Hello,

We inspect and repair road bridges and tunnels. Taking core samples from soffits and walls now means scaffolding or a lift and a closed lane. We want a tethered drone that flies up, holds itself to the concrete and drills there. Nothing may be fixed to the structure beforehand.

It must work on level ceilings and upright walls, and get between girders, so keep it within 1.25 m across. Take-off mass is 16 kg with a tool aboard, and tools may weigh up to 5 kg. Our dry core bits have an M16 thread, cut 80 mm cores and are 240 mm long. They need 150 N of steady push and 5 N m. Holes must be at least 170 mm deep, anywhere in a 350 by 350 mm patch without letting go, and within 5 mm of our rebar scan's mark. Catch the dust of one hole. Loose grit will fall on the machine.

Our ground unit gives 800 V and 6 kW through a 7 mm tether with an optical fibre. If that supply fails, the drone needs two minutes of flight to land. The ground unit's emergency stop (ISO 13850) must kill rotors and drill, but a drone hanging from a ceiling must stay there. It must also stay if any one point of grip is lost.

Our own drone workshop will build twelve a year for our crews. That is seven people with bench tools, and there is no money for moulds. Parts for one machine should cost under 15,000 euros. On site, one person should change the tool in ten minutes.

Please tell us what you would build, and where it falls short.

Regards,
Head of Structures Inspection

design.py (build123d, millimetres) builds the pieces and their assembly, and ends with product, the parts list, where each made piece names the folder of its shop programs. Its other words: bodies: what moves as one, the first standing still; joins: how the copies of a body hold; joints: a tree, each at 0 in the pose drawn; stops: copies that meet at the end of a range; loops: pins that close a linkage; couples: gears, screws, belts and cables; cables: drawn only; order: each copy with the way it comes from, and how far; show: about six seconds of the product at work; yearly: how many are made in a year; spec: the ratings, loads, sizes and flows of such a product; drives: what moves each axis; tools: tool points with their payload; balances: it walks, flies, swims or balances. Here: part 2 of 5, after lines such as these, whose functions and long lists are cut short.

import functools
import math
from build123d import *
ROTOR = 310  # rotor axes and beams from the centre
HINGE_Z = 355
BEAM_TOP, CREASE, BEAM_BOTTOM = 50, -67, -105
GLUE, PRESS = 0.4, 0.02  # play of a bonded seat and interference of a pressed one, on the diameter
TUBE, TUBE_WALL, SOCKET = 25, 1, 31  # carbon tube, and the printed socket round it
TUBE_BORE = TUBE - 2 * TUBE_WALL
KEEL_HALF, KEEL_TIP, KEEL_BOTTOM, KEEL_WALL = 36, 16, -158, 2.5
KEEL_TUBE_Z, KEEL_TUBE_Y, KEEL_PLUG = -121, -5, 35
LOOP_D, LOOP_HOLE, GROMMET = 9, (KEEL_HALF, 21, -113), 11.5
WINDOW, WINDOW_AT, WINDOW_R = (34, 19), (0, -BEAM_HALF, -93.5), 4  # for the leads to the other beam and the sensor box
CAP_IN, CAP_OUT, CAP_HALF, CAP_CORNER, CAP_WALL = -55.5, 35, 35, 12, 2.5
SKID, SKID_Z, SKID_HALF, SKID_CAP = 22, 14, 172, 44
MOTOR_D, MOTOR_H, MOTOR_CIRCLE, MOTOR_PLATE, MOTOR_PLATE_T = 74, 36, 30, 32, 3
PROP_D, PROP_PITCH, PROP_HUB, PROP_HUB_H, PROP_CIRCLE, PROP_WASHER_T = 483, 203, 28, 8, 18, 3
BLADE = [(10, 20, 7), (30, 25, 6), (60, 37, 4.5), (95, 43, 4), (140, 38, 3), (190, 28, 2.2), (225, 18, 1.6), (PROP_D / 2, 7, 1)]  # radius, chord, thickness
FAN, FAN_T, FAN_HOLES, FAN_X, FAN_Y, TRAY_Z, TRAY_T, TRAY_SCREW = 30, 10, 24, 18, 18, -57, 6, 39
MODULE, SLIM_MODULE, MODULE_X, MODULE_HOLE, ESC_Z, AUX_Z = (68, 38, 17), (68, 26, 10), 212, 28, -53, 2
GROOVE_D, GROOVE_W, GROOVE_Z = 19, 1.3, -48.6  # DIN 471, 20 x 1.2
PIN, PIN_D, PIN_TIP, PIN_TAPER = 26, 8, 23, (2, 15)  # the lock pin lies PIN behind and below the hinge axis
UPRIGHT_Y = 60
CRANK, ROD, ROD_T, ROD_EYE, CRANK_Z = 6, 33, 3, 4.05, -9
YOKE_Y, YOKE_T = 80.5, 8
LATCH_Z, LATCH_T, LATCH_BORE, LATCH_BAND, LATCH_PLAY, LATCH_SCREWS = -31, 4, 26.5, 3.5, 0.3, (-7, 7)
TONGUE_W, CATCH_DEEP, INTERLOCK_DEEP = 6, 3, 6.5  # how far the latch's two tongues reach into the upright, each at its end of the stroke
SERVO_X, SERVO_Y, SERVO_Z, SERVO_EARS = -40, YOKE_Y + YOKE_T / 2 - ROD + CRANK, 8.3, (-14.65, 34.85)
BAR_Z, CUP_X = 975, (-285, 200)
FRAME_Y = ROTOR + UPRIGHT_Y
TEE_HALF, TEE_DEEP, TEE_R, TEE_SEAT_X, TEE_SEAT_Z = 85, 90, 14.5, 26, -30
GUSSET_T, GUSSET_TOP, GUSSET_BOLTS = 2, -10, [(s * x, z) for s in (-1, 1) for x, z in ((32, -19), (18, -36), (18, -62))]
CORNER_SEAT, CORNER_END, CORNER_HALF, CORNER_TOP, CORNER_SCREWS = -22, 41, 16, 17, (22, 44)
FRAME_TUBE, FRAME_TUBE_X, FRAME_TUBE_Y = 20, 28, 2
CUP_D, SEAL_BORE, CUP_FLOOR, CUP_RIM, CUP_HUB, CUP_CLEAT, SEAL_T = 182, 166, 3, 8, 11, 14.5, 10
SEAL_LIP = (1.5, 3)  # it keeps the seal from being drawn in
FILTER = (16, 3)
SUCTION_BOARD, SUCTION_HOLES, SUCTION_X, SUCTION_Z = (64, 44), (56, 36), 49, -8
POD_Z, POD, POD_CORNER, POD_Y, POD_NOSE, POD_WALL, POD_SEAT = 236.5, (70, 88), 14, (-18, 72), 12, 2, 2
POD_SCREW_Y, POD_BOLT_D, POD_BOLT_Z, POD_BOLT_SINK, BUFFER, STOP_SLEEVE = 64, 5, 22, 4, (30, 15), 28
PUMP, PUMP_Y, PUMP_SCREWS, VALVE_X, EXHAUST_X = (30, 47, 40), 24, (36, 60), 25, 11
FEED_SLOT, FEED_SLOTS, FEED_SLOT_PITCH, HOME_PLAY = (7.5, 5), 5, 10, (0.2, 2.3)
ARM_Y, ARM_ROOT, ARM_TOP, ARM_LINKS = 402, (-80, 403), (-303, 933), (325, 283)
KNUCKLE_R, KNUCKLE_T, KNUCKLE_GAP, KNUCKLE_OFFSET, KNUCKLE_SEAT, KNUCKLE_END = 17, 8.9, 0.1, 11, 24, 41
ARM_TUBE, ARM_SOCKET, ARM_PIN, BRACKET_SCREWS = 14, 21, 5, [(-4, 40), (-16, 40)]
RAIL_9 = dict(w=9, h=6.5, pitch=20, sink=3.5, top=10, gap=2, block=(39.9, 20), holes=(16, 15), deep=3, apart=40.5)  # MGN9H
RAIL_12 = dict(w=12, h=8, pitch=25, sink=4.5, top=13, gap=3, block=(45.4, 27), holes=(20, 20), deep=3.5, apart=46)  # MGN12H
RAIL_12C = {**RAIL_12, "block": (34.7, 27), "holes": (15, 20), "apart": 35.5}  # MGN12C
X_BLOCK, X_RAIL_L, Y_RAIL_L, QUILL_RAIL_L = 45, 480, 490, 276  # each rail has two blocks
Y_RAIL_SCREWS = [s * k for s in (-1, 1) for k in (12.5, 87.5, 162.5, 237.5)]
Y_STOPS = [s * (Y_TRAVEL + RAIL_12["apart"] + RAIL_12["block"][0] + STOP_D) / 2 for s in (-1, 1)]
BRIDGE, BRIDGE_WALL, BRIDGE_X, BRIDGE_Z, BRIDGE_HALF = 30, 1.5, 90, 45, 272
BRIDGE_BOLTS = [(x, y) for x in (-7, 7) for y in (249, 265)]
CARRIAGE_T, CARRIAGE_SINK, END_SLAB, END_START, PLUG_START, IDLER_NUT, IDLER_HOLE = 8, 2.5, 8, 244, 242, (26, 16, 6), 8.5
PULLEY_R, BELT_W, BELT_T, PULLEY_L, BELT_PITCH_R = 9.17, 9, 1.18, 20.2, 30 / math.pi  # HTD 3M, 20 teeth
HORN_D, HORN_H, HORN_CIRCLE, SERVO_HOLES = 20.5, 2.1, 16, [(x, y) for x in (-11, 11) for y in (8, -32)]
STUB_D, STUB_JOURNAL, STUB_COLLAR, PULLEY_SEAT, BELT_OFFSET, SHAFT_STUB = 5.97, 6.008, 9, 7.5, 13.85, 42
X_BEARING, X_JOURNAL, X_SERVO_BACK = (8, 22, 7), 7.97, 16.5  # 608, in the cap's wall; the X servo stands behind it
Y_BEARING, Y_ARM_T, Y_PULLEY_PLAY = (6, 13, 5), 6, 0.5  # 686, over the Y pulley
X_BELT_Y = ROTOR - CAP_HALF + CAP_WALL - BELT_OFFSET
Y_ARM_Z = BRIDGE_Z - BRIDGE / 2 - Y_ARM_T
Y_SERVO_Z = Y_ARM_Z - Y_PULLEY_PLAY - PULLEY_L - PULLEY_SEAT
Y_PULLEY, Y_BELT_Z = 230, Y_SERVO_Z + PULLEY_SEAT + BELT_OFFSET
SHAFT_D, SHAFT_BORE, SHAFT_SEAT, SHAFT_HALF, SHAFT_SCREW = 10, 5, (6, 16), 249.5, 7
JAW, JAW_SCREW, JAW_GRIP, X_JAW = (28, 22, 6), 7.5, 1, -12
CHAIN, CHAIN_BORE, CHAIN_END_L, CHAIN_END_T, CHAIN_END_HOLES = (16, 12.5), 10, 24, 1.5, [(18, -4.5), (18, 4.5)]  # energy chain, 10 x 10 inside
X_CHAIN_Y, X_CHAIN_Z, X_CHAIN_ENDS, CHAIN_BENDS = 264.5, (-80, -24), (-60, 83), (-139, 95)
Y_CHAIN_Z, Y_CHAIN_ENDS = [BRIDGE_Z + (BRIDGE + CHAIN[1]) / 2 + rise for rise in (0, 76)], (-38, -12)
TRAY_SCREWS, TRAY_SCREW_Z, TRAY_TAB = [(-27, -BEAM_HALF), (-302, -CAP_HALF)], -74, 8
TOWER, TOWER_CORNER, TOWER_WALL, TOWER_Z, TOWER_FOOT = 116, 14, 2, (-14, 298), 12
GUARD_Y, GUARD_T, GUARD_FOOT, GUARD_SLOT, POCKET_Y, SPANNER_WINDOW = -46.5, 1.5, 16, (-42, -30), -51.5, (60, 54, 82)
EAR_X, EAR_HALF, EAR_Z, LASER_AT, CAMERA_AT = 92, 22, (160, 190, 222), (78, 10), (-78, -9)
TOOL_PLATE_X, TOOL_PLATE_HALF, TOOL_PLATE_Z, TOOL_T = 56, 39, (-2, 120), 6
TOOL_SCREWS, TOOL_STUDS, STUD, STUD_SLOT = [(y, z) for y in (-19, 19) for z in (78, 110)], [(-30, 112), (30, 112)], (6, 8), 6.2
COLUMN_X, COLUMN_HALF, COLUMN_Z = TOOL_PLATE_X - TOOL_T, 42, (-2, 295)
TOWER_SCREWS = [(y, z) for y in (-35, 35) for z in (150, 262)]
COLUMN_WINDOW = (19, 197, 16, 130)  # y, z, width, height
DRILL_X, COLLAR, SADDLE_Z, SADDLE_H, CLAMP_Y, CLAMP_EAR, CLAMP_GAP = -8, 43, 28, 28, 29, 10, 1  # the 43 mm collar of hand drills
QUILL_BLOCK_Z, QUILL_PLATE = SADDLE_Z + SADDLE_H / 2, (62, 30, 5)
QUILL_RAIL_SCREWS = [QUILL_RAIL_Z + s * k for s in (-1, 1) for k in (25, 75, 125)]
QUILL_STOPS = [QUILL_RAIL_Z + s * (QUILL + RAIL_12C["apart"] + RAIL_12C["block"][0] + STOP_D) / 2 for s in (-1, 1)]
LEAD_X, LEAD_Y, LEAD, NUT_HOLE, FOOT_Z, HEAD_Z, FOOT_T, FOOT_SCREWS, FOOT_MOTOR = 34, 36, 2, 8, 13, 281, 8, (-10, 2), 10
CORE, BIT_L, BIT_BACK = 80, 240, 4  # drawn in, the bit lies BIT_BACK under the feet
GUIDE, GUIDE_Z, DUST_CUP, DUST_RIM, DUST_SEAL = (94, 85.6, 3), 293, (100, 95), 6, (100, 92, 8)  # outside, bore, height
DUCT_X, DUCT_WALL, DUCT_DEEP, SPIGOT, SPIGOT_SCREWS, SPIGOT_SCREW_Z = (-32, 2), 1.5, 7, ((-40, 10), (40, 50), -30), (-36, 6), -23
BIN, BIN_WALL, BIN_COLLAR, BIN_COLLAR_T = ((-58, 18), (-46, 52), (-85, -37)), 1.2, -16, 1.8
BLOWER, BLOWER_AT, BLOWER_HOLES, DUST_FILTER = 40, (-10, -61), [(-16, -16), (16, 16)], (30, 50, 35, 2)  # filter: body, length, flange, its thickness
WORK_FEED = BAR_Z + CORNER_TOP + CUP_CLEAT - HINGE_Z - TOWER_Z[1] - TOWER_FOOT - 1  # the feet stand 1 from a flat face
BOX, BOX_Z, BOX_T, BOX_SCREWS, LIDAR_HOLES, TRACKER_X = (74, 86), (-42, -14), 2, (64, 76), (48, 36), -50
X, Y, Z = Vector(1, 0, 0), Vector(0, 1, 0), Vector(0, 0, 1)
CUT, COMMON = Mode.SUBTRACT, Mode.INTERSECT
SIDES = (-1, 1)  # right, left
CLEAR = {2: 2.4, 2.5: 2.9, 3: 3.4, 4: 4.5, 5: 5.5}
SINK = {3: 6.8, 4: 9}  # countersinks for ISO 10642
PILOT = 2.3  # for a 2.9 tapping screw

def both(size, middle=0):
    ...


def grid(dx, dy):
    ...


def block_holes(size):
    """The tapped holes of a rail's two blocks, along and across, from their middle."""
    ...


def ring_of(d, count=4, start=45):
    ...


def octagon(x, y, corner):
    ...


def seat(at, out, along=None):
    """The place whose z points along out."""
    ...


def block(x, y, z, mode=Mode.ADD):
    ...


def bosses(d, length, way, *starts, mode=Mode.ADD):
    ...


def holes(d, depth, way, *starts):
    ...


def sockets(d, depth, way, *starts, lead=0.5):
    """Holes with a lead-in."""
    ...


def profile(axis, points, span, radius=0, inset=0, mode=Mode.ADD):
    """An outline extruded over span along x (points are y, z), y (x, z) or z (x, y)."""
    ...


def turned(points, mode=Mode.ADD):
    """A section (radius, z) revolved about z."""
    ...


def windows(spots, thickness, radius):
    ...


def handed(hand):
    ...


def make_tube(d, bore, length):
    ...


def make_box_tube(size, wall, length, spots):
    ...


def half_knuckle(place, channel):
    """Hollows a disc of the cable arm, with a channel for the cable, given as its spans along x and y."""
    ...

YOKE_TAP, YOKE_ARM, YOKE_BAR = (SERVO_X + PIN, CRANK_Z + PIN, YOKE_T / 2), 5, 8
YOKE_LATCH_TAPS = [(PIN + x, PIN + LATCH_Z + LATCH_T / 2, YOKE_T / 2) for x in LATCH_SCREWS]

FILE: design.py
def make_yoke():
    """It ties lock pin, latch and pushrod together. Drawn from the lock pin.."""
    arm, top, bar, end = YOKE_TAP[1], YOKE_TAP[1] + YOKE_ARM, YOKE_LATCH_TAPS[0][1], YOKE_LATCH_TAPS[1][0] + 5
    with BuildPart() as yoke:
        profile("z", [(-8, -8), (7, -8), (7, bar), (end, bar), (end, bar + YOKE_BAR), (1, bar + YOKE_BAR), (1, top), (SERVO_X + PIN - 4, top), (SERVO_X + PIN - 4, arm), (-8, arm)], (0, YOKE_T), radius=2.2)
        holes(CLEAR[4], YOKE_T, Z, (0, 0, 0))
        holes(3, YOKE_ARM, Y, YOKE_TAP)
        holes(3, YOKE_BAR, Y, *YOKE_LATCH_TAPS)
    return yoke.part


LATCH_HOLES = [(x, YOKE_Y + YOKE_T / 2 - UPRIGHT_Y) for x in LATCH_SCREWS]


def make_latch():
    """A frame round the upright, drawn from its axis, with +y outboard. Its outer tongue, the catch, locks the feed.
    Its inner one, the interlock, must enter the upright before the lock pin can leave its plate.."""
    stroke, r, tail = 2 * CRANK, LATCH_BORE / 2, YOKE_Y + YOKE_T - UPRIGHT_Y
    with BuildPart() as latch:
        with BuildSketch():
            with Locations((0, -stroke / 2)):
                SlotCenterToCenter(stroke, LATCH_BORE + 2 * LATCH_BAND, rotation=90)
            RectangleRounded(LATCH_BORE, tail, 2, align=(Align.CENTER, Align.MIN))
            with Locations((0, -stroke / 2)):
                SlotCenterToCenter(stroke, LATCH_BORE, rotation=90, mode=CUT)
            for tip, root in ((TUBE / 2 - CATCH_DEEP, r + 2), (INTERLOCK_DEEP - TUBE / 2 - stroke, -r - stroke - 2)):
                with Locations((0, (tip + root) / 2)):
                    RectangleRounded(TONGUE_W, abs(root - tip), 1)
            with Locations(LATCH_HOLES):
                Circle(CLEAR[3] / 2, mode=CUT)
        extrude(amount=LATCH_T)
    return latch.part


def make_pushrod():
    with BuildPart() as rod:
        with BuildSketch():
            with Locations((ROD / 2, 0)):
                SlotCenterToCenter(ROD, 8)
            with Locations((0, 0), (ROD, 0)):
                Circle(ROD_EYE / 2, mode=CUT)
        extrude(amount=ROD_T)
    return rod.part


# Cup frame

GUSSET = [(-TEE_HALF, GUSSET_TOP), (TEE_HALF, GUSSET_TOP), (TEE_R, -TEE_DEEP), (-TEE_R, -TEE_DEEP)]


def make_tee():
    """It joins upright and cup bars between two gussets."""
    with BuildPart() as tee:
        bosses(2 * TEE_R, 2 * TEE_HALF, X, (-TEE_HALF, 0, 0))
        bosses(2 * TEE_R - 0.4, TEE_DEEP, -Z, (0, 0, 0))
        profile("y", GUSSET, both(3), inset=1)
        bosses(9, 2 * TEE_R, Y, *[(x, -TEE_R, z) for x, z in GUSSET_BOLTS])
        holes(TUBE - 3, 2 * TEE_HALF, X, (-TEE_HALF, 0, 0))
        holes(TUBE - 4, TEE_DEEP, -Z, (0, 0, 0))
        for s in SIDES:
            sockets(TUBE + GLUE, TEE_HALF - TEE_SEAT_X, -s * X, (s * TEE_HALF, 0, 0))
        sockets(TUBE + GLUE, TEE_DEEP + TEE_SEAT_Z, Z, (0, 0, -TEE_DEEP))
        holes(CLEAR[3], 2 * TEE_R, Y, *[(x, -TEE_R, z) for x, z in GUSSET_BOLTS])
    return tee.part


def make_gusset():
    with BuildPart() as gusset:
        profile("z", GUSSET, (0, GUSSET_T), radius=2)
        holes(CLEAR[3], GUSSET_T, Z, *[(x, y, 0) for x, y in GUSSET_BOLTS])
    return gusset.part


def make_line_cleat():
    with BuildPart() as cleat:
        profile("x", [(-17, 0), (17, 0), (11, 9), (-11, 9)], both(14), radius=1)
        holes(5, 14, X, (-7, 0, 4.5))
    return cleat.part


def make_corner(hand, board=False):
    """Under a cup's middle, on the bar's axis; +x points away from the upright."""
    spots = [(SUCTION_X, y, SUCTION_Z + z) for y, z in grid(*SUCTION_HOLES)]
    with BuildPart() as corner:
        bosses(TUBE + 5, 32, -X, (CORNER_SEAT + 2, 0, 0))
        profile("x", octagon(both(2 * CORNER_HALF), (-CORNER_HALF, CORNER_TOP + 6), 6), (CORNER_SEAT - 2, CORNER_END))
        block(both(200), both(200), (CORNER_TOP, 30), CUT)
        bosses(FRAME_TUBE + 5, 45, -Y, (FRAME_TUBE_X, 0, 0))
        profile("z", grid(CORNER_SCREWS[0] + 12, CORNER_SCREWS[1] + 12)[:2] + grid(CORNER_SCREWS[0] + 12, CORNER_SCREWS[1] + 12)[:1:-1], (CORNER_TOP - 4, CORNER_TOP), radius=5)
        if board:
            block((CORNER_END - 1, CORNER_END + 2), both(SUCTION_BOARD[0]), both(SUCTION_BOARD[1], SUCTION_Z))
            bosses(7, SUCTION_X - CORNER_END, -X, *spots)
            holes(PILOT, 10, -X, *spots)
            holes(PILOT, 11, -Y, *[(CUP_X[0] - ARM_TOP[0] - x, CORNER_HALF, ARM_TOP[1] + z - BAR_Z) for x, z in BRACKET_SCREWS])
        block((CORNER_SEAT, 14), both(22), (-11, CORNER_TOP), CUT)
        block((-14, 14), both(14), (-CORNER_HALF, 0), CUT)  # a cable's way out
        sockets(TUBE + GLUE, 30, X, (CORNER_SEAT - 30, 0, 0))
        sockets(FRAME_TUBE + GLUE, 45 + FRAME_TUBE_Y, Y, (FRAME_TUBE_X, -45, 0))
        holes(CLEAR[4], 4, -Z, *[(x, y, CORNER_TOP) for x, y in grid(*CORNER_SCREWS)])
        handed(hand)
    return corner.part


def make_cup():
    r, bore, (wide, high) = CUP_D / 2, SEAL_BORE / 2 - 0.2, SEAL_LIP
    with BuildPart() as cup:
        turned([(0, 0), (r - 1, 0), (r, 1), (r, CUP_FLOOR), (r - 2, CUP_FLOOR), (r - 2, CUP_FLOOR + 2), (r, CUP_FLOOR + 2), (r, CUP_RIM), (bore, CUP_RIM), (bore, CUP_RIM + high),
                (bore - wide, CUP_RIM + high), (bore - wide, CUP_FLOOR), (12, CUP_FLOOR), (12, CUP_HUB), (0, CUP_HUB)])
        with BuildSketch():  # cleats bear on the concrete and keep the floor from it
            with PolarLocations(43, 12, 15):
                SlotOverall(56, 2.5)
        extrude(amount=CUP_CLEAT)
        bosses(11, CUP_HUB, Z, *[(x, y, 0) for x, y in grid(*CORNER_SCREWS)])
        holes(5, 8.5, Z, *[(x, y, 0) for x, y in grid(*CORNER_SCREWS)])
        holes(6, 6, Z, (0, 0, 0))
        holes(4, CUP_HUB, Z, (0, 0, 0))
        sockets(FILTER[0] + GLUE, FILTER[1], -Z, (0, 0, CUP_HUB))
    return cup.part


def make_cup_seal():  # soft closed-cell sponge rubber; it is narrow, so that little thrust beds it in and the vacuum presses it with five times its own pressure
    return make_tube(CUP_D, SEAL_BORE, SEAL_T)


POD_OUTLINE = octagon(both(POD[0]), both(POD[1]), POD_CORNER)


UPRIGHT_L = BAR_Z + TEE_SEAT_Z - POD_Z - POD_SEAT


def make_upright():
    """With +y outboard. Run out, the latch meets a slot on either side; with the tool at the work, one of a row on the outer side."""
    home, (wide, high) = HINGE_Z + LATCH_Z - POD_Z - POD_SEAT, FEED_SLOT
    with BuildPart() as upright:
        add(make_tube(TUBE, TUBE_BORE, UPRIGHT_L))
        holes(POD_BOLT_D + 0.1, TUBE, X, (-TUBE / 2, 0, POD_BOLT_Z - POD_SEAT))
        with BuildSketch(Plane.XZ):
            with Locations((0, home + LATCH_T / 2 + HOME_PLAY[0])):  # it reaches further down, since the body's weight squeezes the buffer
                RectangleRounded(wide, LATCH_T + sum(HOME_PLAY), 0.8, align=(Align.CENTER, Align.MAX))
        extrude(amount=TUBE, both=True, mode=CUT)
        with BuildSketch(Plane.XZ):
            with Locations((0, home + WORK_FEED)):
                with GridLocations(1, FEED_SLOT_PITCH, 1, FEED_SLOTS):
                    RectangleRounded(wide, high, 1)
        extrude(amount=-TUBE, mode=CUT)
    return upright.part


def make_pod():
    """Bolted across the upright's lower end: the feed's stop, and the room for two pumps."""
    top, front = POD[1] / 2, (POD[0] / 2, 0, POD_BOLT_Z)
    with BuildPart() as pod:
        profile("y", POD_OUTLINE, POD_Y)
        profile("y", POD_OUTLINE, (POD_Y[0] + POD_WALL, POD_Y[1]), inset=POD_WALL, mode=CUT)
        bosses(SOCKET, top - POD_SEAT + 2, -Z, (0, 0, top))
        block(both(8), (POD_Y[0], 0), (POD_SEAT - 2, top))
        bosses(12, POD[0], -X, front)
        holes(5, POD[0], -X, front)
        holes(POD_BOLT_D + 0.3, POD[0] - 6, -X, front)  # the bolt's shoulder stops on the insert, and squeezes no tube
        holes(8.6, POD_BOLT_SINK, -X, front)
        sockets(TUBE + GLUE, top - POD_SEAT, -Z, (0, 0, top))
        holes(TUBE - 3, top, -Z, (0, 0, top))
        holes(CLEAR[3], POD[0], X, *[(-POD[0] / 2, y, 0) for y in PUMP_SCREWS])
        holes(3.2, POD[1], Z, (0, POD_SCREW_Y, -top))
        for y in (20, 28, 36):  # the pumps breathe out here
            block(both(22), both(2.5, y), (-top, POD_WALL - top), CUT)
    return pod.part


def make_pod_cover():
    with BuildPart() as cover:
        with BuildSketch(Plane.XZ):
            Polygon(*POD_OUTLINE, align=None)
        with BuildSketch(Plane.XZ.offset(-POD_NOSE)):
            Polygon(*octagon(both(POD[0] - 22), both(POD[1] - 24), 8), align=None)
        loft(ruled=True)
        with BuildSketch(Plane.XZ):
            Polygon(*octagon(both(POD[0] - 7), both(POD[1] - 20), 10), align=None)
        with BuildSketch(Plane.XZ.offset(POD_WALL - POD_NOSE)):
            Polygon(*octagon(both(POD[0] - 25), both(POD[1] - 28), 7), align=None)
        loft(ruled=True, mode=CUT)
        for s in SIDES:
            inner = POD[1] / 2 - POD_WALL - 0.1
            block(both(16), (POD_SCREW_Y - POD_Y[1] - 4, 0), (s * (inner - 8), s * inner))
            holes(PILOT, 8, -s * Z, (0, POD_SCREW_Y - POD_Y[1], s * inner))
    return cover.part


# Cable arm

def arm_pose(feed):
    """The elbow's place, and the headings of the lower and the upper tube."""
    (x0, z0), x1, z1, (a, b) = ARM_ROOT, ARM_TOP[0], ARM_TOP[1] - feed, ARM_LINKS
    d = math.hypot(x1 - x0, z1 - z0)
    lower = math.atan2(z1 - z0, x1 - x0) + math.acos((a * a + d * d - b * b) / (2 * a * d))
    elbow = (x0 + a * math.cos(lower), z0 + a * math.sin(lower))
    return elbow, lower + math.asin(2 * KNUCKLE_OFFSET / a), math.atan2(z1 - elbow[1], x1 - elbow[0])


def make_knuckle(hand=1):
    """Half a pivot of the arm, with the tube's socket beside the pin."""
    e = KNUCKLE_OFFSET
    with BuildPart() as knuckle:
        bosses(2 * KNUCKLE_R, KNUCKLE_T - KNUCKLE_GAP, Z, (0, 0, KNUCKLE_GAP))
        with BuildSketch(Plane.XY.offset(KNUCKLE_GAP)):
            with Locations((KNUCKLE_SEAT / 2, -e)):
                SlotCenterToCenter(KNUCKLE_SEAT - 8, ARM_SOCKET - 1)
        extrude(amount=KNUCKLE_T - KNUCKLE_GAP)
        bosses(ARM_SOCKET, KNUCKLE_END - KNUCKLE_R - 1, -X, (KNUCKLE_END, -e, 0))
        half_knuckle(Location(), ((6, KNUCKLE_SEAT), both(10, -e)))
        holes(ARM_TUBE - 3, KNUCKLE_SEAT - KNUCKLE_R, -X, (KNUCKLE_SEAT, -e, 0))
        sockets(ARM_TUBE + GLUE, KNUCKLE_END - KNUCKLE_SEAT, -X, (KNUCKLE_END, -e, 0))
        handed(hand)
    return knuckle.part


def make_arm_bracket():
    face = FRAME_Y + CORNER_HALF - ARM_Y
    with BuildPart() as bracket:
        bosses(2 * KNUCKLE_R, KNUCKLE_T - KNUCKLE_GAP, -Y, (0, -KNUCKLE_GAP, 0))
        profile("y", [(-8, 0), (14, 0), (6, 47), (-21, 47), (-21, 33), (-8, 20)], (-KNUCKLE_T, -KNUCKLE_GAP))
        block((-21, 6), (face, -KNUCKLE_GAP), (33, 47))
        half_knuckle(seat((0, 0, 0), -Y, -X), ((8, 22), both(10, -6)))
        holes(3.2, 20, -Y, *[(x, 0, z) for x, z in BRACKET_SCREWS])
        holes(6.2, 11, -Y, *[(x, 0, z) for x, z in BRACKET_SCREWS])
    return bracket.part


# Gantry

BRIDGE_HOLES = [((y, BRIDGE / 2, 0), (0, -1, 0), d) for d, spots in ((CLEAR[3], Y_RAIL_SCREWS), (PILOT, Y_STOPS)) for y in spots]
BRIDGE_HOLES += [((s * y, x, k * BRIDGE / 2), (0, 0, -k), CLEAR[4]) for s in SIDES for k in SIDES for x, y in BRIDGE_BOLTS]
BRIDGE_HOLES += [((Y_CHAIN_ENDS[0] - back, x, BRIDGE / 2), (0, 0, -1), PILOT) for back, x in CHAIN_END_HOLES]
BRIDGE_HOLES += [((-Y_PULLEY, 0, -BRIDGE / 2), (0, 0, 1), IDLER_HOLE)]  # the idler shifts in this hole to tighten the belt


def make_bridge():
    return make_box_tube(BRIDGE, BRIDGE_WALL, 2 * BRIDGE_HALF, BRIDGE_HOLES)


def make_bridge_plug():  # it keeps the bolts from crushing the tube
    side = BRIDGE - 2 * BRIDGE_WALL - GLUE
    with BuildPart() as plug:
        block(both(side), (PLUG_START, BRIDGE_HALF), both(side))
        block(both(5), (PLUG_START, BRIDGE_HALF - 2), both(side - 4), CUT)
        holes(PILOT, side, X, (-side / 2, Y_STOPS[1], 0))
        holes(CLEAR[4] + GLUE, side, Z, *[(x, y, -side / 2) for x, y in BRIDGE_BOLTS])
    return plug.part


def make_chain_tray():  # it keeps the X chain off the propeller; drawn in the left beam's frame
    y, floor, end, (keel, _), (cap, wall) = X_CHAIN_Y - ROTOR, X_CHAIN_Z[0] - CHAIN[1] / 2, X_CHAIN_ENDS[0], *TRAY_SCREWS
    with BuildPart() as tray:
        block((cap - 6, keel + 6), both(2 * (wall - y), y), (floor - 2, floor + 6))
        block((cap + 6, keel - 6), both(CHAIN[0] + 2, y), (floor, floor + 6), CUT)
        block((keel - 6, keel + 6), (2 * y - wall, wall - 3), (floor, floor + 6), CUT)
        block((end + 12, end + CHAIN_END_L), both(CHAIN[0], y), (floor - 7, floor))
        holes(PILOT, 7, -Z, *[(end + x, y + across, floor) for x, across in CHAIN_END_HOLES])
        for x, face in TRAY_SCREWS:
            block(both(12, x), (face - TRAY_TAB, face), (floor, TRAY_SCREW_Z + 5))
            holes(CLEAR[3], TRAY_TAB, -Y, (x, face, TRAY_SCREW_Z))
    return tray.part


CARRIAGE_BOLTS = [(BRIDGE_X + x, y - ROTOR) for x, y in BRIDGE_BOLTS]
CARRIAGE_SCREWS, CARRIAGE_Z = [(X_BLOCK + x, y) for x, y in block_holes(RAIL_9)], BEAM_TOP + RAIL_9["top"]


def make_carriage_plate(side):
    screws = [(x, y, CARRIAGE_T) for x, y in CARRIAGE_SCREWS]
    with BuildPart() as plate:
        profile("z", [(11, 13), (80, 13), (92, 0), (92, -35), (105, -40), (105, -68), (74, -68), (62, -40), (36, -13), (11, -13)], (0, CARRIAGE_T), radius=4)
        holes(CLEAR[3], CARRIAGE_T, -Z, *screws)
        holes(SUNK_D, CARRIAGE_SINK, -Z, *screws)
        holes(CLEAR[4], CARRIAGE_T, Z, *[(x, y, 0) for x, y in CARRIAGE_BOLTS])
        handed(side)
    return plate.part


BELT_BACK = PULLEY_R + BELT_T
END_TOPS = {-1: BRIDGE_Z - BRIDGE / 2, 1: Y_ARM_Z}


def make_bridge_end(side):
    """Under the bridge's end, drawn from the bridge's middle. It grips an X belt; the left one carries the Y servo under a shelf with two webs, and the X chain's end."""
    top, wall, chain, chain_x = END_TOPS[side], (Y_PULLEY + 15, Y_PULLEY + 21), X_CHAIN_Z[1] + CHAIN[1] / 2, X_CHAIN_ENDS[1] - BRIDGE_X
    with BuildPart() as end:
        block(both(BRIDGE), (END_START, BRIDGE_HALF), (top - END_SLAB, top))
        block(both(JAW[0], X_JAW), both(JAW[1] - 0.4, X_BELT_Y), (BELT_BACK, Y_ARM_Z))
        if side > 0:
            block((-17, 38), (Y_PULLEY - 15.5, wall[1]), (Y_SERVO_Z, Y_SERVO_Z + CAP_WALL))
            profile("y", [(-17, Y_SERVO_Z), (38, Y_SERVO_Z), (38, 2), (17, top), (-17, top)], wall)
            for x in both(BRIDGE):
                profile("x", [(Y_PULLEY - 14, Y_SERVO_Z), (wall[0], Y_SERVO_Z), (wall[0], top), (wall[0] - 3, top), (Y_PULLEY - 14, Y_SERVO_Z + CAP_WALL)], both(4, x))
            holes(HORN_D + 1, CAP_WALL, Z, (0, Y_PULLEY, Y_SERVO_Z))
            holes(CLEAR[2.5], CAP_WALL, Z, *[(-y, Y_PULLEY + x, Y_SERVO_Z) for x, y in SERVO_HOLES])
            for across, high in ((wall, Y_SERVO_Z), ((wall[0], X_CHAIN_Y + CHAIN[0] / 2), chain + 5.5)):
                block((chain_x, chain_x + CHAIN_END_L), across, (chain, high))
            holes(PILOT, 5.5, Z, *[(chain_x + x, X_CHAIN_Y + y, chain) for x, y in CHAIN_END_HOLES])
        holes(5, END_SLAB, -Z, *[(x, y, top) for x, y in BRIDGE_BOLTS])
        holes(PILOT, 10.5, Z, *[(X_JAW, y, BELT_BACK) for y in both(2 * JAW_SCREW, X_BELT_Y)])
        handed(side)
    return end.part


def make_bearing_arm():  # between the bridge and its left end: the outer bearing of the Y pulley, bonded in line with the servo
    _, outside, wide = Y_BEARING
    with BuildPart() as arm:
        profile("z", [(-BRIDGE / 2, BRIDGE_HALF), (-BRIDGE / 2, Y_PULLEY), (-6, Y_PULLEY - 11), (6, Y_PULLEY - 11), (BRIDGE / 2, Y_PULLEY), (BRIDGE / 2, BRIDGE_HALF)], (0, Y_ARM_T), radius=2)
        sockets(outside + GLUE, wide, Z, (0, Y_PULLEY, 0))
        holes(outside - 2, Y_ARM_T, Z, (0, Y_PULLEY, 0))
        holes(CLEAR[4], Y_ARM_T, Z, *[(x, y, 0) for x, y in BRIDGE_BOLTS])
    return arm.part


def make_belt_jaw():
    length, width, t = JAW
    with BuildPart() as jaw:
        block(both(length), both(width), (0, t + JAW_GRIP))
        block(both(length), both(BELT_W + 0.6), (0, JAW_GRIP), CUT)
        holes(2, BELT_W + 0.6, Y, *[(3 * k, -BELT_W / 2 - 0.3, JAW_GRIP + 0.3) for k in range(-4, 5)])  # for the teeth of both ends of the belt
        holes(CLEAR[3], t + JAW_GRIP, Z, *[(0, y, 0) for y in both(2 * JAW_SCREW)])
    return jaw.part


BELT_BLOCK_L = BRIDGE_X - BELT_BACK - TOOL_PLATE_X - TOOL_T


def make_belt_block():
    with BuildPart() as post:
        block(both(JAW[0]), both(JAW[1]), (0, BELT_BLOCK_L))
        holes(CLEAR[3], BELT_BLOCK_L, Z, *[(0, y, 0) for y in both(2 * JAW_SCREW)])
    return post.part


HUB_FLANGE_H = 2.2
STUB_TAP = ROTOR - CAP_HALF - SHAFT_HALF + SHAFT_SCREW  # from the cap's wall
HUB_TAP, X_PULLEY_SEAT = STUB_TAP + X_SERVO_BACK - HORN_H, PULLEY_SEAT + X_SERVO_BACK - CAP_WALL
X_HUB = [(X_BEARING[0] + 3, X_SERVO_BACK - X_BEARING[2]), (X_JOURNAL, X_PULLEY_SEAT), (STUB_D, SHAFT_STUB + X_SERVO_BACK - CAP_WALL)]  # each diameter, and how far from the servo it ends
Y_HUB = [(STUB_COLLAR, PULLEY_SEAT), (STUB_D, Y_ARM_Z + Y_BEARING[2] - Y_SERVO_Z)]


def servo_hub_section(steps):
    ends = [HUB_FLANGE_H, *(reach - HORN_H for _, reach in steps)]
    *shaft, (r, tip) = [(d / 2, z) for k, (d, _) in enumerate(steps) for z in ends[k:k + 2]]
    return [(0, 0), (HORN_D / 2, 0), (HORN_D / 2, HUB_FLANGE_H), *shaft, (r, tip - 0.5), (r - 0.5, tip), (0, tip)]


def make_servo_hub(steps, tap=None):
    with BuildPart() as hub:
        turned(servo_hub_section(steps))
        if tap:
            holes(3, STUB_D, Y, (0, -STUB_D / 2, tap))
        holes(CLEAR[2], HUB_FLANGE_H, Z, *[(x, y, 0) for x, y in ring_of(HORN_CIRCLE)])
    return hub.part


def stub_section():
    collar, tip = PULLEY_SEAT - CAP_WALL, SHAFT_STUB - CAP_WALL
    return [(0, -6), (2.5, -6), (STUB_JOURNAL / 2, -5.5), (STUB_JOURNAL / 2, 0), (STUB_COLLAR / 2, 0), (STUB_COLLAR / 2, collar), (STUB_D / 2, collar), (STUB_D / 2, tip - 0.5), (STUB_D / 2 - 0.5, tip), (0, tip)]


def make_shaft_stub():
    with BuildPart() as stub:
        turned(stub_section())
        holes(3, STUB_D, Y, (0, -STUB_D / 2, STUB_TAP))
    return stub.part


SHAFT_HOLES = [(SHAFT_D / 2, 0, s * (SHAFT_HALF - SHAFT_SCREW)) for s in SIDES]


def make_cross_shaft():
    with BuildPart() as shaft:
        bosses(SHAFT_D, 2 * SHAFT_HALF, Z, (0, 0, -SHAFT_HALF))
        holes(SHAFT_BORE, 2 * SHAFT_HALF, Z, (0, 0, -SHAFT_HALF))
        for s in SIDES:
            sockets(*SHAFT_SEAT, -s * Z, (0, 0, s * SHAFT_HALF), lead=0.3)
        holes(CLEAR[3], 3, -X, *SHAFT_HOLES)
    return shaft.part


# Tool

Y_BLOCK_SCREWS = [(y, BRIDGE_Z + z) for y, z in block_holes(RAIL_12)]
BELT_BLOCK_SCREWS = [(0, z) for z in both(2 * JAW_SCREW, Y_BELT_Z)]
SUNK, SUNK_D = 3.1, 6.2


def make_tool_plate():
    """A tool hangs by its two studs in the open slots, and cannot fall while its screws are out.."""
    with BuildPart() as plate:
        with BuildSketch():
            with Locations((0, sum(TOOL_PLATE_Z) / 2)):
                RectangleRounded(2 * TOOL_PLATE_HALF, TOOL_PLATE_Z[1] - TOOL_PLATE_Z[0], 3)
            for y, z in TOOL_STUDS:
                with Locations((y, z - STUD[0] / 2)):
                    SlotOverall(30, STUD_SLOT, rotation=90, align=(Align.MIN, Align.CENTER), mode=CUT)
                Polygon((y, TOOL_PLATE_Z[1] - 4), (y + 5, TOOL_PLATE_Z[1] + 1), (y - 5, TOOL_PLATE_Z[1] + 1), align=None, mode=CUT)
        extrude(amount=TOOL_T)
        for d, spots in ((CLEAR[3], Y_BLOCK_SCREWS), (3, BELT_BLOCK_SCREWS), (CLEAR[5], TOOL_SCREWS)):
            holes(d, TOOL_T, Z, *[(x, y, 0) for x, y in spots])
        holes(SUNK_D, SUNK, Z, *[(x, y, 0) for x, y in Y_BLOCK_SCREWS])
        windows([(0, 94, 20, 36), *[(s * 23, 13, 20, 18) for s in SIDES]], TOOL_T, 6)
    return plate.part


COLUMN_TAPS = [(0, z) for z in QUILL_RAIL_SCREWS + QUILL_STOPS] + TOWER_SCREWS
COLUMN_HOLES = [(LEAD_Y + y, z + FOOT_T / 2) for z in (FOOT_Z, HEAD_Z) for y in FOOT_SCREWS]


def make_column():
    y, z, w, h = COLUMN_WINDOW
    with BuildPart() as column:
        with BuildSketch():
            with Locations((0, sum(COLUMN_Z) / 2)):
                RectangleRounded(2 * COLUMN_HALF, COLUMN_Z[1] - COLUMN_Z[0], 3)
        extrude(amount=TOOL_T)
        for d, spots in ((3, COLUMN_TAPS), (5, TOOL_SCREWS + TOOL_STUDS)):
            holes(d, TOOL_T, Z, *[(x, y, 0) for x, y in spots])
        with Locations([(x, y, TOOL_T) for x, y in COLUMN_HOLES]):
            CounterSinkHole(CLEAR[3] / 2, SINK[3] / 2, TOOL_T, 90)
        windows([(s * y, z, w, h) for s in SIDES] + [(s * 23, 47, 22, 38) for s in SIDES], TOOL_T, 6)
    return column.part


QUILL_HOLES = block_holes(RAIL_12C)


def make_quill_plate():  # it joins the quill's two blocks under the saddle
    with BuildPart() as plate:
        with BuildSketch():
            RectangleRounded(*QUILL_PLATE[:2], 3)
            with Locations(QUILL_HOLES):
                Circle(CLEAR[3] / 2, mode=CUT)
        extrude(amount=QUILL_PLATE[2])
    return plate.part


SADDLE_BACK = COLUMN_X - RAIL_12C["top"] - QUILL_PLATE[2] - DRILL_X
NUT_AT = (LEAD_X - DRILL_X, LEAD_Y)
SADDLE_SCREWS = [(y, SADDLE_H / 2 + z) for z, y in QUILL_HOLES if abs(z) < SADDLE_H / 2]
SADDLE_WEB, SADDLE_SINK, NUT_BORE, NUT_TAP, CLAMP_TAP, LEAD_IN = 8, 6, 10.3, 7, 12, 0.4
NUT_SCREWS = [(NUT_AT[0] + s * NUT_HOLE, NUT_AT[1]) for s in SIDES]


def make_saddle():
    """Half of the drill's clamp, with the lobe for the lead nut."""
    ear, (nx, ny) = CLAMP_Y + 6, NUT_AT
    with BuildPart() as saddle:
        profile("z", [(CLAMP_GAP / 2, -ear), (16, -ear), (30, -17), (SADDLE_BACK, -17), (SADDLE_BACK, 21), (nx + 13, 27), (nx + 13, ny + 7), (nx + 6, ny + 12), (nx - 10, ny + 12), (16, ear), (CLAMP_GAP / 2, ear)], (0, SADDLE_H), radius=4.5)
        holes(COLLAR, SADDLE_H, Z, (0, 0, 0))
        sockets(NUT_BORE, SADDLE_H, -Z, (nx, ny, SADDLE_H), lead=LEAD_IN)
        holes(3, NUT_TAP, -Z, *[(x, y, SADDLE_H) for x, y in NUT_SCREWS])
        holes(4, CLAMP_TAP, X, *[(CLAMP_GAP / 2, s * CLAMP_Y, SADDLE_H / 2) for s in SIDES])
        holes(CLEAR[3], SADDLE_BACK, X, *[(0, y, z) for y, z in SADDLE_SCREWS])
        holes(SADDLE_SINK, SADDLE_BACK - SADDLE_WEB, X, *[(0, y, z) for y, z in SADDLE_SCREWS])
    return saddle.part


def make_clamp_cap():
    with BuildPart() as cap:
        with BuildSketch() as flat:
            Circle(COLLAR / 2 + 4.5)
            Rectangle(CLAMP_GAP + 2 * CLAMP_EAR, 2 * CLAMP_Y + 12)
            fillet(flat.vertices().filter_by(lambda v: abs(v.Y) < CLAMP_Y), 4.5)
            with Locations((50 - CLAMP_GAP / 2, 0)):
                Rectangle(100, 100, mode=CUT)
            Circle(COLLAR / 2, mode=CUT)
        extrude(amount=SADDLE_H)
        holes(CLEAR[4], CLAMP_EAR, -X, *[(-CLAMP_GAP / 2, s * CLAMP_Y, SADDLE_H / 2) for s in SIDES])
    return cap.part


FOOT_BACK, FOOT_BORE, FOOT_TAP = COLUMN_X - LEAD_X, 10.2, 8


def make_quill_foot():
    with BuildPart() as foot:
        profile("z", [(-12, -15), (FOOT_BACK, -15), (FOOT_BACK, 7), (7, 15), (-12, 15)], (0, FOOT_T), radius=2)
        sockets(FOOT_BORE, FOOT_T, Z, (0, 0, 0), lead=LEAD_IN)
        holes(CLEAR[3], FOOT_T, Z, *[(0, s * FOOT_MOTOR, 0) for s in SIDES])
        holes(3, FOOT_TAP, -X, *[(FOOT_BACK, y, FOOT_T / 2) for y in FOOT_SCREWS])
    return foot.part


def make_quill_head():
    with BuildPart() as head:
        bosses(16, FOOT_T, Z, (0, 0, 0))
        block((0, FOOT_BACK), (-15, 7), (0, FOOT_T))
        sockets(8.3, FOOT_T, Z, (0, 0, 0))
        holes(4, 8, -X, *[(FOOT_BACK, y, FOOT_T / 2) for y in FOOT_SCREWS])
    return head.part


LASERS = [(s * LASER_AT[0], LASER_AT[1]) for s in SIDES]


def duct_outline(wall):
    """The dust's way down the tower's left wall, as y and z; it steps inward to pass the X belt."""
    upper, lower, top = TOWER / 2 - TOWER_WALL, SPIGOT[1][1] - DUCT_WALL, TOWER_Z[1] + DUST_RIM - DUCT_WALL + wall
    return [(upper + wall, top), (upper - DUCT_DEEP - wall, top), (upper - DUCT_DEEP - wall, 40 + wall / 2), (lower - DUCT_DEEP - wall, 26 + wall / 2), (lower - DUCT_DEEP - wall, SPIGOT[2]),
            (lower + wall, SPIGOT[2]), (lower + wall, 17 - wall / 2), (upper + wall, 31 - wall / 2)]

def make_tower():
    """The drill's housing. Its eight feet meet the concrete; the ears hold two lasers and a camera. A cup round the bit catches the dust, and a duct leads it down to the bin."""
    r, (bottom, top), (ear_foot, ear_knee, ear_top) = TOWER / 2, TOWER_Z, EAR_Z
    plan, flat, rim, ledge = octagon(both(TOWER), both(TOWER), TOWER_CORNER), TOWER / 2 - TOWER_CORNER, top + DUST_RIM, GUIDE_Z - 1.5
    ears = [(s * x, z) for s in SIDES for x, z in [(r - 2, ear_foot), (EAR_X, ear_knee), (EAR_X, ear_top - 6), (EAR_X - 6, ear_top)][::s]]
    with BuildPart() as tower:
        profile("z", plan, TOWER_Z)
        profile("y", ears, both(2 * EAR_HALF))
        profile("y", [(-flat + 6, top - 4), (-flat + 6, 196), (-flat + 28, 174), (flat - 12, 174), (flat - 2, 184), (flat - 2, top - 4)], both(TOWER + 3))
        profile("y", ears, both(2 * (EAR_HALF - TOWER_WALL)), inset=TOWER_WALL, mode=CUT)
        profile("z", plan, (bottom, top - TOWER_WALL), inset=TOWER_WALL, mode=CUT)
        for along in both(2 * flat - 14):
            for s in SIDES:
                block(both(14, along), (s * r, s * (r - 6)), (top, top + TOWER_FOOT))
                block((s * r, s * (r - 6)), both(14, along), (top, top + TOWER_FOOT))
        for x in ((TOWER_WALL + 2 - r, GUARD_SLOT[0]), (GUARD_SLOT[1], r - 4)):  # the drill's leads roll behind this guard, and only their short end passes its slot
            block(x, (GUARD_Y, GUARD_Y + GUARD_T), (GUARD_FOOT, top - 1))
        bosses(DUST_CUP[0] - 0.4, rim - ledge, Z, (DRILL_X, 0, ledge))
        duct = DUCT_X[0] - DUCT_WALL, DUCT_X[1] + DUCT_WALL
        profile("x", duct_outline(DUCT_WALL), duct)
        block(duct, (CORE / 2, r - TOWER_WALL), (top, rim))
        block(*SPIGOT[:2], (SPIGOT[2], BIN_COLLAR))
        profile("x", duct_outline(0), DUCT_X, mode=CUT)
        block(DUCT_X, (CORE / 2 - 2, r - TOWER_WALL), (top, rim - DUCT_WALL), CUT)
        holes(PILOT, 8, -Y, *[(x, SPIGOT[1][1], SPIGOT_SCREW_Z) for x in SPIGOT_SCREWS])
        holes(DUST_CUP[1], rim - GUIDE_Z, -Z, (DRILL_X, 0, rim))
        holes(CORE + 9, GUIDE_Z - ledge, Z, (DRILL_X, 0, ledge))
        block((r - 14, r), both(9, POCKET_Y), both(14, Y_CHAIN_Z[1]), CUT)  # the leads come in here
        chain = Y_CHAIN_Z[1] - CHAIN[1] / 2
        profile("y", [(r - 1, chain), (BRIDGE_X + CHAIN[0] / 2, chain), (BRIDGE_X + CHAIN[0] / 2, chain - 6), (r - 1, chain - 10)], (Y_CHAIN_ENDS[1] - CHAIN_END_L, Y_CHAIN_ENDS[1]))
        holes(PILOT, 10, -Z, *[(BRIDGE_X + x, Y_CHAIN_ENDS[1] - back, chain) for back, x in CHAIN_END_HOLES])
        block((-r, TOWER_WALL - r), both(SPANNER_WINDOW[0]), SPANNER_WINDOW[1:], CUT)  # for the spanners that change the bit
        for s in SIDES:  # room for the X belts
            block(both(TOWER), (s * (r - 8), s * r), (bottom, BELT_BACK + 4), CUT)
        bosses(16, 16, -Z, *[(x, y, ear_top) for x, y in (*LASERS, CAMERA_AT)])
        sockets(12 + GLUE, 20, -Z, *[(x, y, ear_top) for x, y in (*LASERS, CAMERA_AT)])
        block((r - 4, r), both(2 * TOOL_PLATE_HALF + 1), (bottom, TOOL_PLATE_Z[1] + 0.5), CUT)
        holes(CLEAR[3], TOWER_WALL, -X, *[(r, y, z) for y, z in TOWER_SCREWS])
    return tower.part


def make_dust_seal():  # soft open-cell foam, 2 over the feet
    return make_tube(*DUST_SEAL)


def make_guide_ring():  # it steadies the bit's barrel and is the floor of the dust cup; it is bonded in while centred on the bit
    return make_tube(*GUIDE)


def make_dust_bin():
    """It holds the dust of one core, 0.26 litres, and comes off the tower's spigot to be emptied.."""
    (across, deep, foot), face, (y, z) = SPIGOT, BIN[0][1], BLOWER_AT
    grown = lambda span, by: (span[0] - by, span[1] + by)
    screws = [(face, y + dy, z + dz) for dy, dz in BLOWER_HOLES]
    with BuildPart() as box:
        profile("z", octagon(*BIN[:2], 3), BIN[2])
        block(grown(across, BIN_COLLAR_T), grown(deep, BIN_COLLAR_T), (BIN[2][1], BIN_COLLAR))
        profile("z", octagon(*BIN[:2], 3), grown(BIN[2], -BIN_WALL), inset=BIN_WALL, mode=CUT)
        block(grown(across, 0.2), grown(deep, 0.2), (foot, BIN_COLLAR), CUT)
        block(grown(DUCT_X, 1), grown(deep, -1), (BIN[2][1] - BIN_WALL, foot), CUT)
        holes(3.2, 3, -Y, *[(x, deep[1] + 2, SPIGOT_SCREW_Z) for x in SPIGOT_SCREWS])
        bosses(DUST_FILTER[2] + 4, 4, -X, (face, y, z))
        bosses(7, 9, -X, *screws)
        holes(PILOT, 8, -X, *screws)
        holes(DUST_FILTER[0] + 0.6, 4, -X, (face, y, z))
        sockets(DUST_FILTER[2] + 0.6, DUST_FILTER[3], -X, (face, y, z))
    return box.part


# Standard parts

PITCH = {2: 0.4, 2.5: 0.45, 3: 0.5, 4: 0.7, 5: 0.8, 8: 2, 16: 2}
KEY = {2: 1.5, 2.5: 2, 3: 2.5, 4: 3, 5: 4}
CAP_HEAD = {2: 3.8, 2.5: 4.5, 3: 5.5, 4: 7, 5: 8.5}
NUT = {3: (5.5, 2.4, 4), 4: (7, 3.2, 5), 5: (8, 4.7, 6.2)}


def hexagon(af, span, mode=Mode.ADD):
    profile("z", ring_of(af / math.cos(math.radians(30)), 6, 0), span, mode=mode)


@functools.cache
def make_screw(kind, d, length):
    r, tip = d / 2, 0.12 * d
    head, top, key = {
        "ISO4762": lambda: ([(r, 0), (CAP_HEAD[d] / 2, 0), (CAP_HEAD[d] / 2, 0.9 * d), (0.45 * CAP_HEAD[d], d)], d, KEY[d]),
        "ISO7380": lambda: ([(r, 0), (0.95 * d, 0), (0.95 * d, 0.08 * d), (0.8 * d, 0.33 * d), (0.45 * d, 0.55 * d)], 0.55 * d, 0.65 * d),
        "ISO10642": lambda: ([(r, -0.62 * d), (1.12 * d, 0)], 0, 0.65 * d),
        "ISO4026": lambda: ([(r, 0)], 0, r),
        "TAPPING": lambda: ([(r, 0), (2.75, 0), (2.75, 1.4), (1.8, 2.4)], 2.4, 2),
    }[kind]()
    point = [(0.3, -length), (r, 2.3 - length)] if kind == "TAPPING" else [(r - tip, -length), (r, tip - length)]
    with BuildPart() as screw:
        turned([(0, -length), *point, *head, (0, top)])
        hexagon(key, (top - 0.4 * d, top), CUT)
    return screw.part


def make_shoulder_screw(d, length, thread, thread_length):
    with BuildPart() as screw:
        turned([(0, -length - thread_length), (thread / 2, -length - thread_length), (thread / 2, -length), (d / 2 - 0.02, -length), (d / 2 - 0.02, 0), (d / 2 + 1.5, 0), (d / 2 + 1.5, 3), (0, 3)])
        hexagon(d / 2, (1, 3), CUT)
    return screw.part


def make_lock_nut(d):
    af, steel, high = NUT[d]
    with BuildPart() as nut:
        hexagon(af, (0, steel))
        bosses(0.94 * af, high, Z, (0, 0, 0))
        holes(d, high, Z, (0, 0, 0))
    return nut.part


def make_insert(d, length):
    with BuildPart() as insert:
        turned([(d / 2, 0), (d / 2 + 0.5, 0), (d / 2 + 0.5, -length), (d / 2, -length)])
    return insert.part


def make_dowel(d, length):
    with BuildPart() as dowel:
        turned([(0, 0), (d / 2 - 0.4, 0), (d / 2, 0.4), (d / 2, length - 0.4), (d / 2 - 0.4, length), (0, length)])
    return dowel.part


def make_bush(bore, od, length, flange, t):
    with BuildPart() as bush:
        turned([(bore / 2 + 0.03, t), (flange / 2, t), (flange / 2, 0), (od / 2, 0), (od / 2, t + 0.8 - length), (od / 2 - 0.4, t - length), (bore / 2 + 0.03, t - length)])
    return bush.part


def make_circlip():
    r = GROOVE_D / 2
    with BuildPart() as clip:
        with BuildSketch():
            with Locations((0, 0.5)):
                Circle(r + 2.1)
            with Locations((0, -r - 1)):
                RectangleRounded(11.6, 5, 1)
            Circle(r, mode=CUT)
            with Locations((0, -r)):
                Rectangle(3.6, 10, mode=CUT)
            with Locations((-3.8, -r - 1.4), (3.8, -r - 1.4)):
                Circle(1, mode=CUT)
        extrude(amount=1.2)
    return clip.part


def make_hole_plug():
    r = KEEL_PLUG / 2
    with BuildPart() as plug:
        turned([(0, 1.2), (r + 1, 1.2), (r + 2, 0), (r, 0), (r, -KEEL_WALL), (r + 0.4, -KEEL_WALL), (r - 0.4, -5), (r - 1, -5), (r - 1, 0), (0, 0)])
    return plug.part


def make_grommet():
    bore, r = LOOP_D / 2, GROMMET / 2
    with BuildPart() as grommet:
        turned([(bore, -5), (r - 0.4, -5), (r, -4.4), (r, 0), (r + 1.2, 0), (r + 1.2, 0.8), (r + 0.4, 1.5), (bore + 0.6, 1.5), (bore, 0.8)])
    return grommet.part


def make_window_grommet():
    with BuildPart() as grommet:
        for lip, z, deep, mode in ((1.5, 0, 1.2, Mode.ADD), (1.5, -KEEL_WALL, -1.2, Mode.ADD), (0, 0, -KEEL_WALL, Mode.ADD), (-1, 5, -10, CUT)):
            with BuildSketch(Plane.XY.offset(z)):
                RectangleRounded(*[size + 2 * lip for size in WINDOW], WINDOW_R + lip)
            extrude(amount=deep, mode=mode)
    return grommet.part


def make_eye():  # for a light tag line; it does not carry the drone
    with BuildPart() as eye:
        bosses(4, 6, -Z, (0, 0, 0))
        bosses(8, 3, Z, (0, 0, 0))
        with Locations((0, 0, 9.5)):
            Torus(6.5, 1.5, rotation=(90, 0, 0))
    return eye.part


def make_skid_cap():
    with BuildPart() as cap:
        turned([(SKID / 2 - 0.3, 0), (SKID_Z - 1, 0), (SKID_Z - 1, SKID_CAP - 10), (8, SKID_CAP - 2), (4, SKID_CAP), (0, SKID_CAP), (0, SKID_CAP - 12), (SKID / 2 - 0.3, SKID_CAP - 12)])
        for z in (1, 10, 19, 28):  # the tread
            block((SKID_Z - 2.5, SKID_Z), both(12), (z, z + 5))
    return cap.part


# Bought units

def make_motor_stator():
    with BuildPart() as stator:
        turned([(5, 0), (29, 0), (31, -3), (31, -5), (12, -5), (12, -28), (5, -28)])
        with BuildSketch(Plane.XY.offset(-8)):
            Circle(20)
            Circle(11, mode=CUT)
            with PolarLocations(25, 24):
                Rectangle(13, 4.2)
        extrude(amount=-19)
        bosses(9, 6.5, -Z, *[(x, y, 0) for x, y in ring_of(MOTOR_CIRCLE)])
        holes(4, 6, -Z, *[(x, y, 0) for x, y in ring_of(MOTOR_CIRCLE)])
    return stator.part


def make_motor_bell():
    r = MOTOR_D / 2
    with BuildPart() as bell:
        turned([(0, -1), (4.95, -1), (4.95, -28.5), (32.2, -28.5), (32.2, -5.6), (r, -5.6), (r, -29), (r - 2, -31), (PROP_HUB / 2 - 1, -31), (PROP_HUB / 2 - 1, -MOTOR_H), (2, -MOTOR_H), (2, -MOTOR_H - PROP_HUB_H), (0, -MOTOR_H - PROP_HUB_H)])
        holes(13, 3, -Z, *[(x, y, -28.4) for x, y in ring_of(48, 8)])
        holes(3, 6.5, Z, *[(x, y, -MOTOR_H) for x, y in ring_of(PROP_CIRCLE)])
    return bell.part


def make_propeller(hand):  # the blade's aerofoil is drawn as an ellipse
    """hand 1 turns counterclockwise, seen from above."""
    with BuildPart() as blade:
        for r, chord, thick in BLADE:
            angle = min(math.degrees(math.atan(PROP_PITCH / (2 * math.pi * r))), 0.45 * r - 4)
            with BuildSketch(Plane.YZ.offset(r)):
                Ellipse(chord / 2, thick / 2, rotation=hand * angle)
        loft()
    with BuildPart() as propeller:
        bosses(PROP_HUB, PROP_HUB_H, Z, (0, 0, -PROP_HUB_H / 2))
        with PolarLocations(0, 2):
            add(blade.part)
        holes(4.1, 20, Z, (0, 0, -10))
        holes(3.2, 20, Z, *[(x, y, -10) for x, y in ring_of(PROP_CIRCLE)])
    return propeller.part


def make_case(size, tapped=(), through=(), corner=3, fins=0):
    """A unit in a plain case, standing on z = 0."""
    length, width, high = size
    with BuildPart() as case:
        with BuildSketch():
            RectangleRounded(length, width, corner)
        extrude(amount=high)
        if fins:
            with BuildSketch(Plane.XY.offset(high)):
                with GridLocations(length / (fins + 1), 1, fins, 1):
                    Rectangle(length / (fins + 1) - 2, width)
            extrude(amount=-4, mode=CUT)
        if tapped:
            holes(3, 6, Z, *[(x, y, 0) for x, y in tapped])
        if through:
            holes(CLEAR[3], high, Z, *[(x, y, 0) for x, y in through])
    return case.part


MODULE_HOLES = [(s * MODULE_HOLE, 0) for s in SIDES]
LIDAR, TRACKER_HOLES = 65, [(0, s * 8) for s in SIDES]


def make_fan():
    with BuildPart() as fan:
        with BuildSketch():
            RectangleRounded(FAN, FAN, 3)
            Circle(FAN / 2 - 1.2, mode=CUT)
            Circle(8)
            with PolarLocations(11, 7):
                Rectangle(8, 1.2, rotation=30)
            with Locations(grid(FAN_HOLES, FAN_HOLES)):
                Circle(1.6, mode=CUT)
        extrude(amount=FAN_T)
    return fan.part


def make_lidar():
    with BuildPart() as lidar:
        with BuildSketch():
            RectangleRounded(LIDAR, LIDAR, 8)
        extrude(amount=34)
        with BuildSketch(Plane.XY.offset(8)):
            with PolarLocations(LIDAR / 2, 4):
                with GridLocations(1, 8, 1, 6):
                    Rectangle(10, 4)
        extrude(amount=26, mode=CUT)
        turned([(0, 34), (24, 34), (22, 42), (20, 50), (15, 57), (8, 61), (0, 62)])
        holes(3, 6, Z, *[(x, y, 0) for x, y in grid(*LIDAR_HOLES)])
    return lidar.part


def make_tracking_camera():
    with BuildPart() as camera:
        add(make_case((20, 24, 24), TRACKER_HOLES, corner=2))
        bosses(13, 6, -X, (-10, 0, 14))
    return camera.part


def make_antenna():
    with BuildPart() as antenna:
        turned([(0, -8), (3.2, -8), (3.2, 0), (5, 0), (5, 14), (3.5, 20), (3, 72), (0, 73)])
    return antenna.part


def make_tether_socket():
    with BuildPart() as socket:
        turned([(0, -14), (8, -14), (8, 0), (10, 0), (10, 3), (6, 3), (6, -8), (0, -8)])
    return socket.part


def make_panel_nut(d, af, high):
    with BuildPart() as nut:
        hexagon(af, (0, high))
        holes(d, high, Z, (0, 0, 0))
    return nut.part


SWITCH = dict(barrel=12, head=14, button=9, travel=1.5, thread=12, depth=18, nut=14, panel=2)


def make_switch_body():
    tabs = both(5)
    with BuildPart() as body:
        bosses(SWITCH["head"], 1.5, Z, (0, 0, 0))
        chamfer(body.edges().sort_by(Axis.Z)[-1], 0.8)
        bosses(SWITCH["barrel"], SWITCH["thread"], -Z, (0, 0, 0))
        bosses(SWITCH["barrel"] - 2, SWITCH["depth"], -Z, (0, 0, 0))
        for x in tabs:
            block(both(0.5, x), both(2.2), (-SWITCH["depth"] - 5, -SWITCH["depth"]))
        holes(1.2, 1, X, *[(x - 0.5, 0, -SWITCH["depth"] - 3) for x in tabs])
        holes(SWITCH["button"] + 0.2, 9, Z, (0, 0, -2.6))
    return body.part


def make_switch_button():
    with BuildPart() as button:
        bosses(SWITCH["button"], 2.8, Z, (0, 0, -1))
        fillet(button.edges().sort_by(Axis.Z)[-1], 0.25)
    return button.part


def make_switch_nut():
    span = (-SWITCH["panel"] - 3, -SWITCH["panel"])
    with BuildPart() as nut:
        hexagon(SWITCH["nut"], span)
        holes(SWITCH["barrel"] + 0.08, 3, Z, (0, 0, span[0]))
    return nut.part


def make_ring_terminal():
    with BuildPart() as tag:
        bosses(8, 1.6, Z, (0, 0, 0))
        block((0, 8), both(8), (0, 1.6))
        bosses(4.2, 7, X, (7, 0, 2.2))
        holes(2.6, 6, X, (8, 0, 2.2))
        holes(4.3, 1.6, Z, (0, 0, 0))
    return tag.part


def make_tether_plug():
    with BuildPart() as plug:
        turned([(0, -8), (6, -8), (6, 3), (9, 3), (9, 20), (7, 22), (0, 22)])
        bosses(12, 24, X, (0, 0, 14))
    return plug.part


def make_lock_servo_case():
    with BuildPart() as case:
        block((-30.3, 10.1), both(20), (-26.7, 10))
        block((-37.35, 17.15), both(18), (0, 2.5))
        bosses(13, 1.6, Z, (0, 0, 10))
        holes(6.1, 7, -Z, (0, 0, 11.6))
        holes(3.4, 2.5, Z, *[(-y, s * 5, 0) for y in SERVO_EARS for s in SIDES])
    return case.part


def make_lock_servo_horn():
    top = SERVO_Z - CRANK_Z
    with BuildPart() as horn:
        turned([(0, 4.7), (3, 4.7), (3, 11.7), (4.5, 11.7), (4.5, top - 4.5), (10, top - 4.5), (10, top), (0, top)])
        holes(3, 4.5, -Z, *[(x, y, top) for x, y in ring_of(2 * CRANK, 4, 0)])
    return horn.part


def make_gantry_servo_case():
    with BuildPart() as case:
        profile("z", octagon(both(28.5), (-35.25, 11.25), 1.5), (-34, 0))
        holes(8.1, 7, -Z, (0, 0, 0))
        holes(2.5, 4, -Z, *[(x, y, 0) for x, y in SERVO_HOLES])
    return case.part


def make_gantry_servo_horn():
    with BuildPart() as horn:
        turned([(0, -6.9), (4, -6.9), (4, 0.1), (HORN_D / 2, 0.1), (HORN_D / 2, HORN_H), (0, HORN_H)])
        holes(2, 2, -Z, *[(x, y, HORN_H) for x, y in ring_of(HORN_CIRCLE)])
    return horn.part


def rail_section(size, play=0):
    w, h = size["w"] / 2 + play, size["h"]
    half = [(w, -play), (w, 0.45 * h), (w - 0.9, 0.58 * h), (w - 0.9, 0.68 * h), (w, 0.8 * h), (w, h + play)]
    return half + [(-y, z) for y, z in half[::-1]]
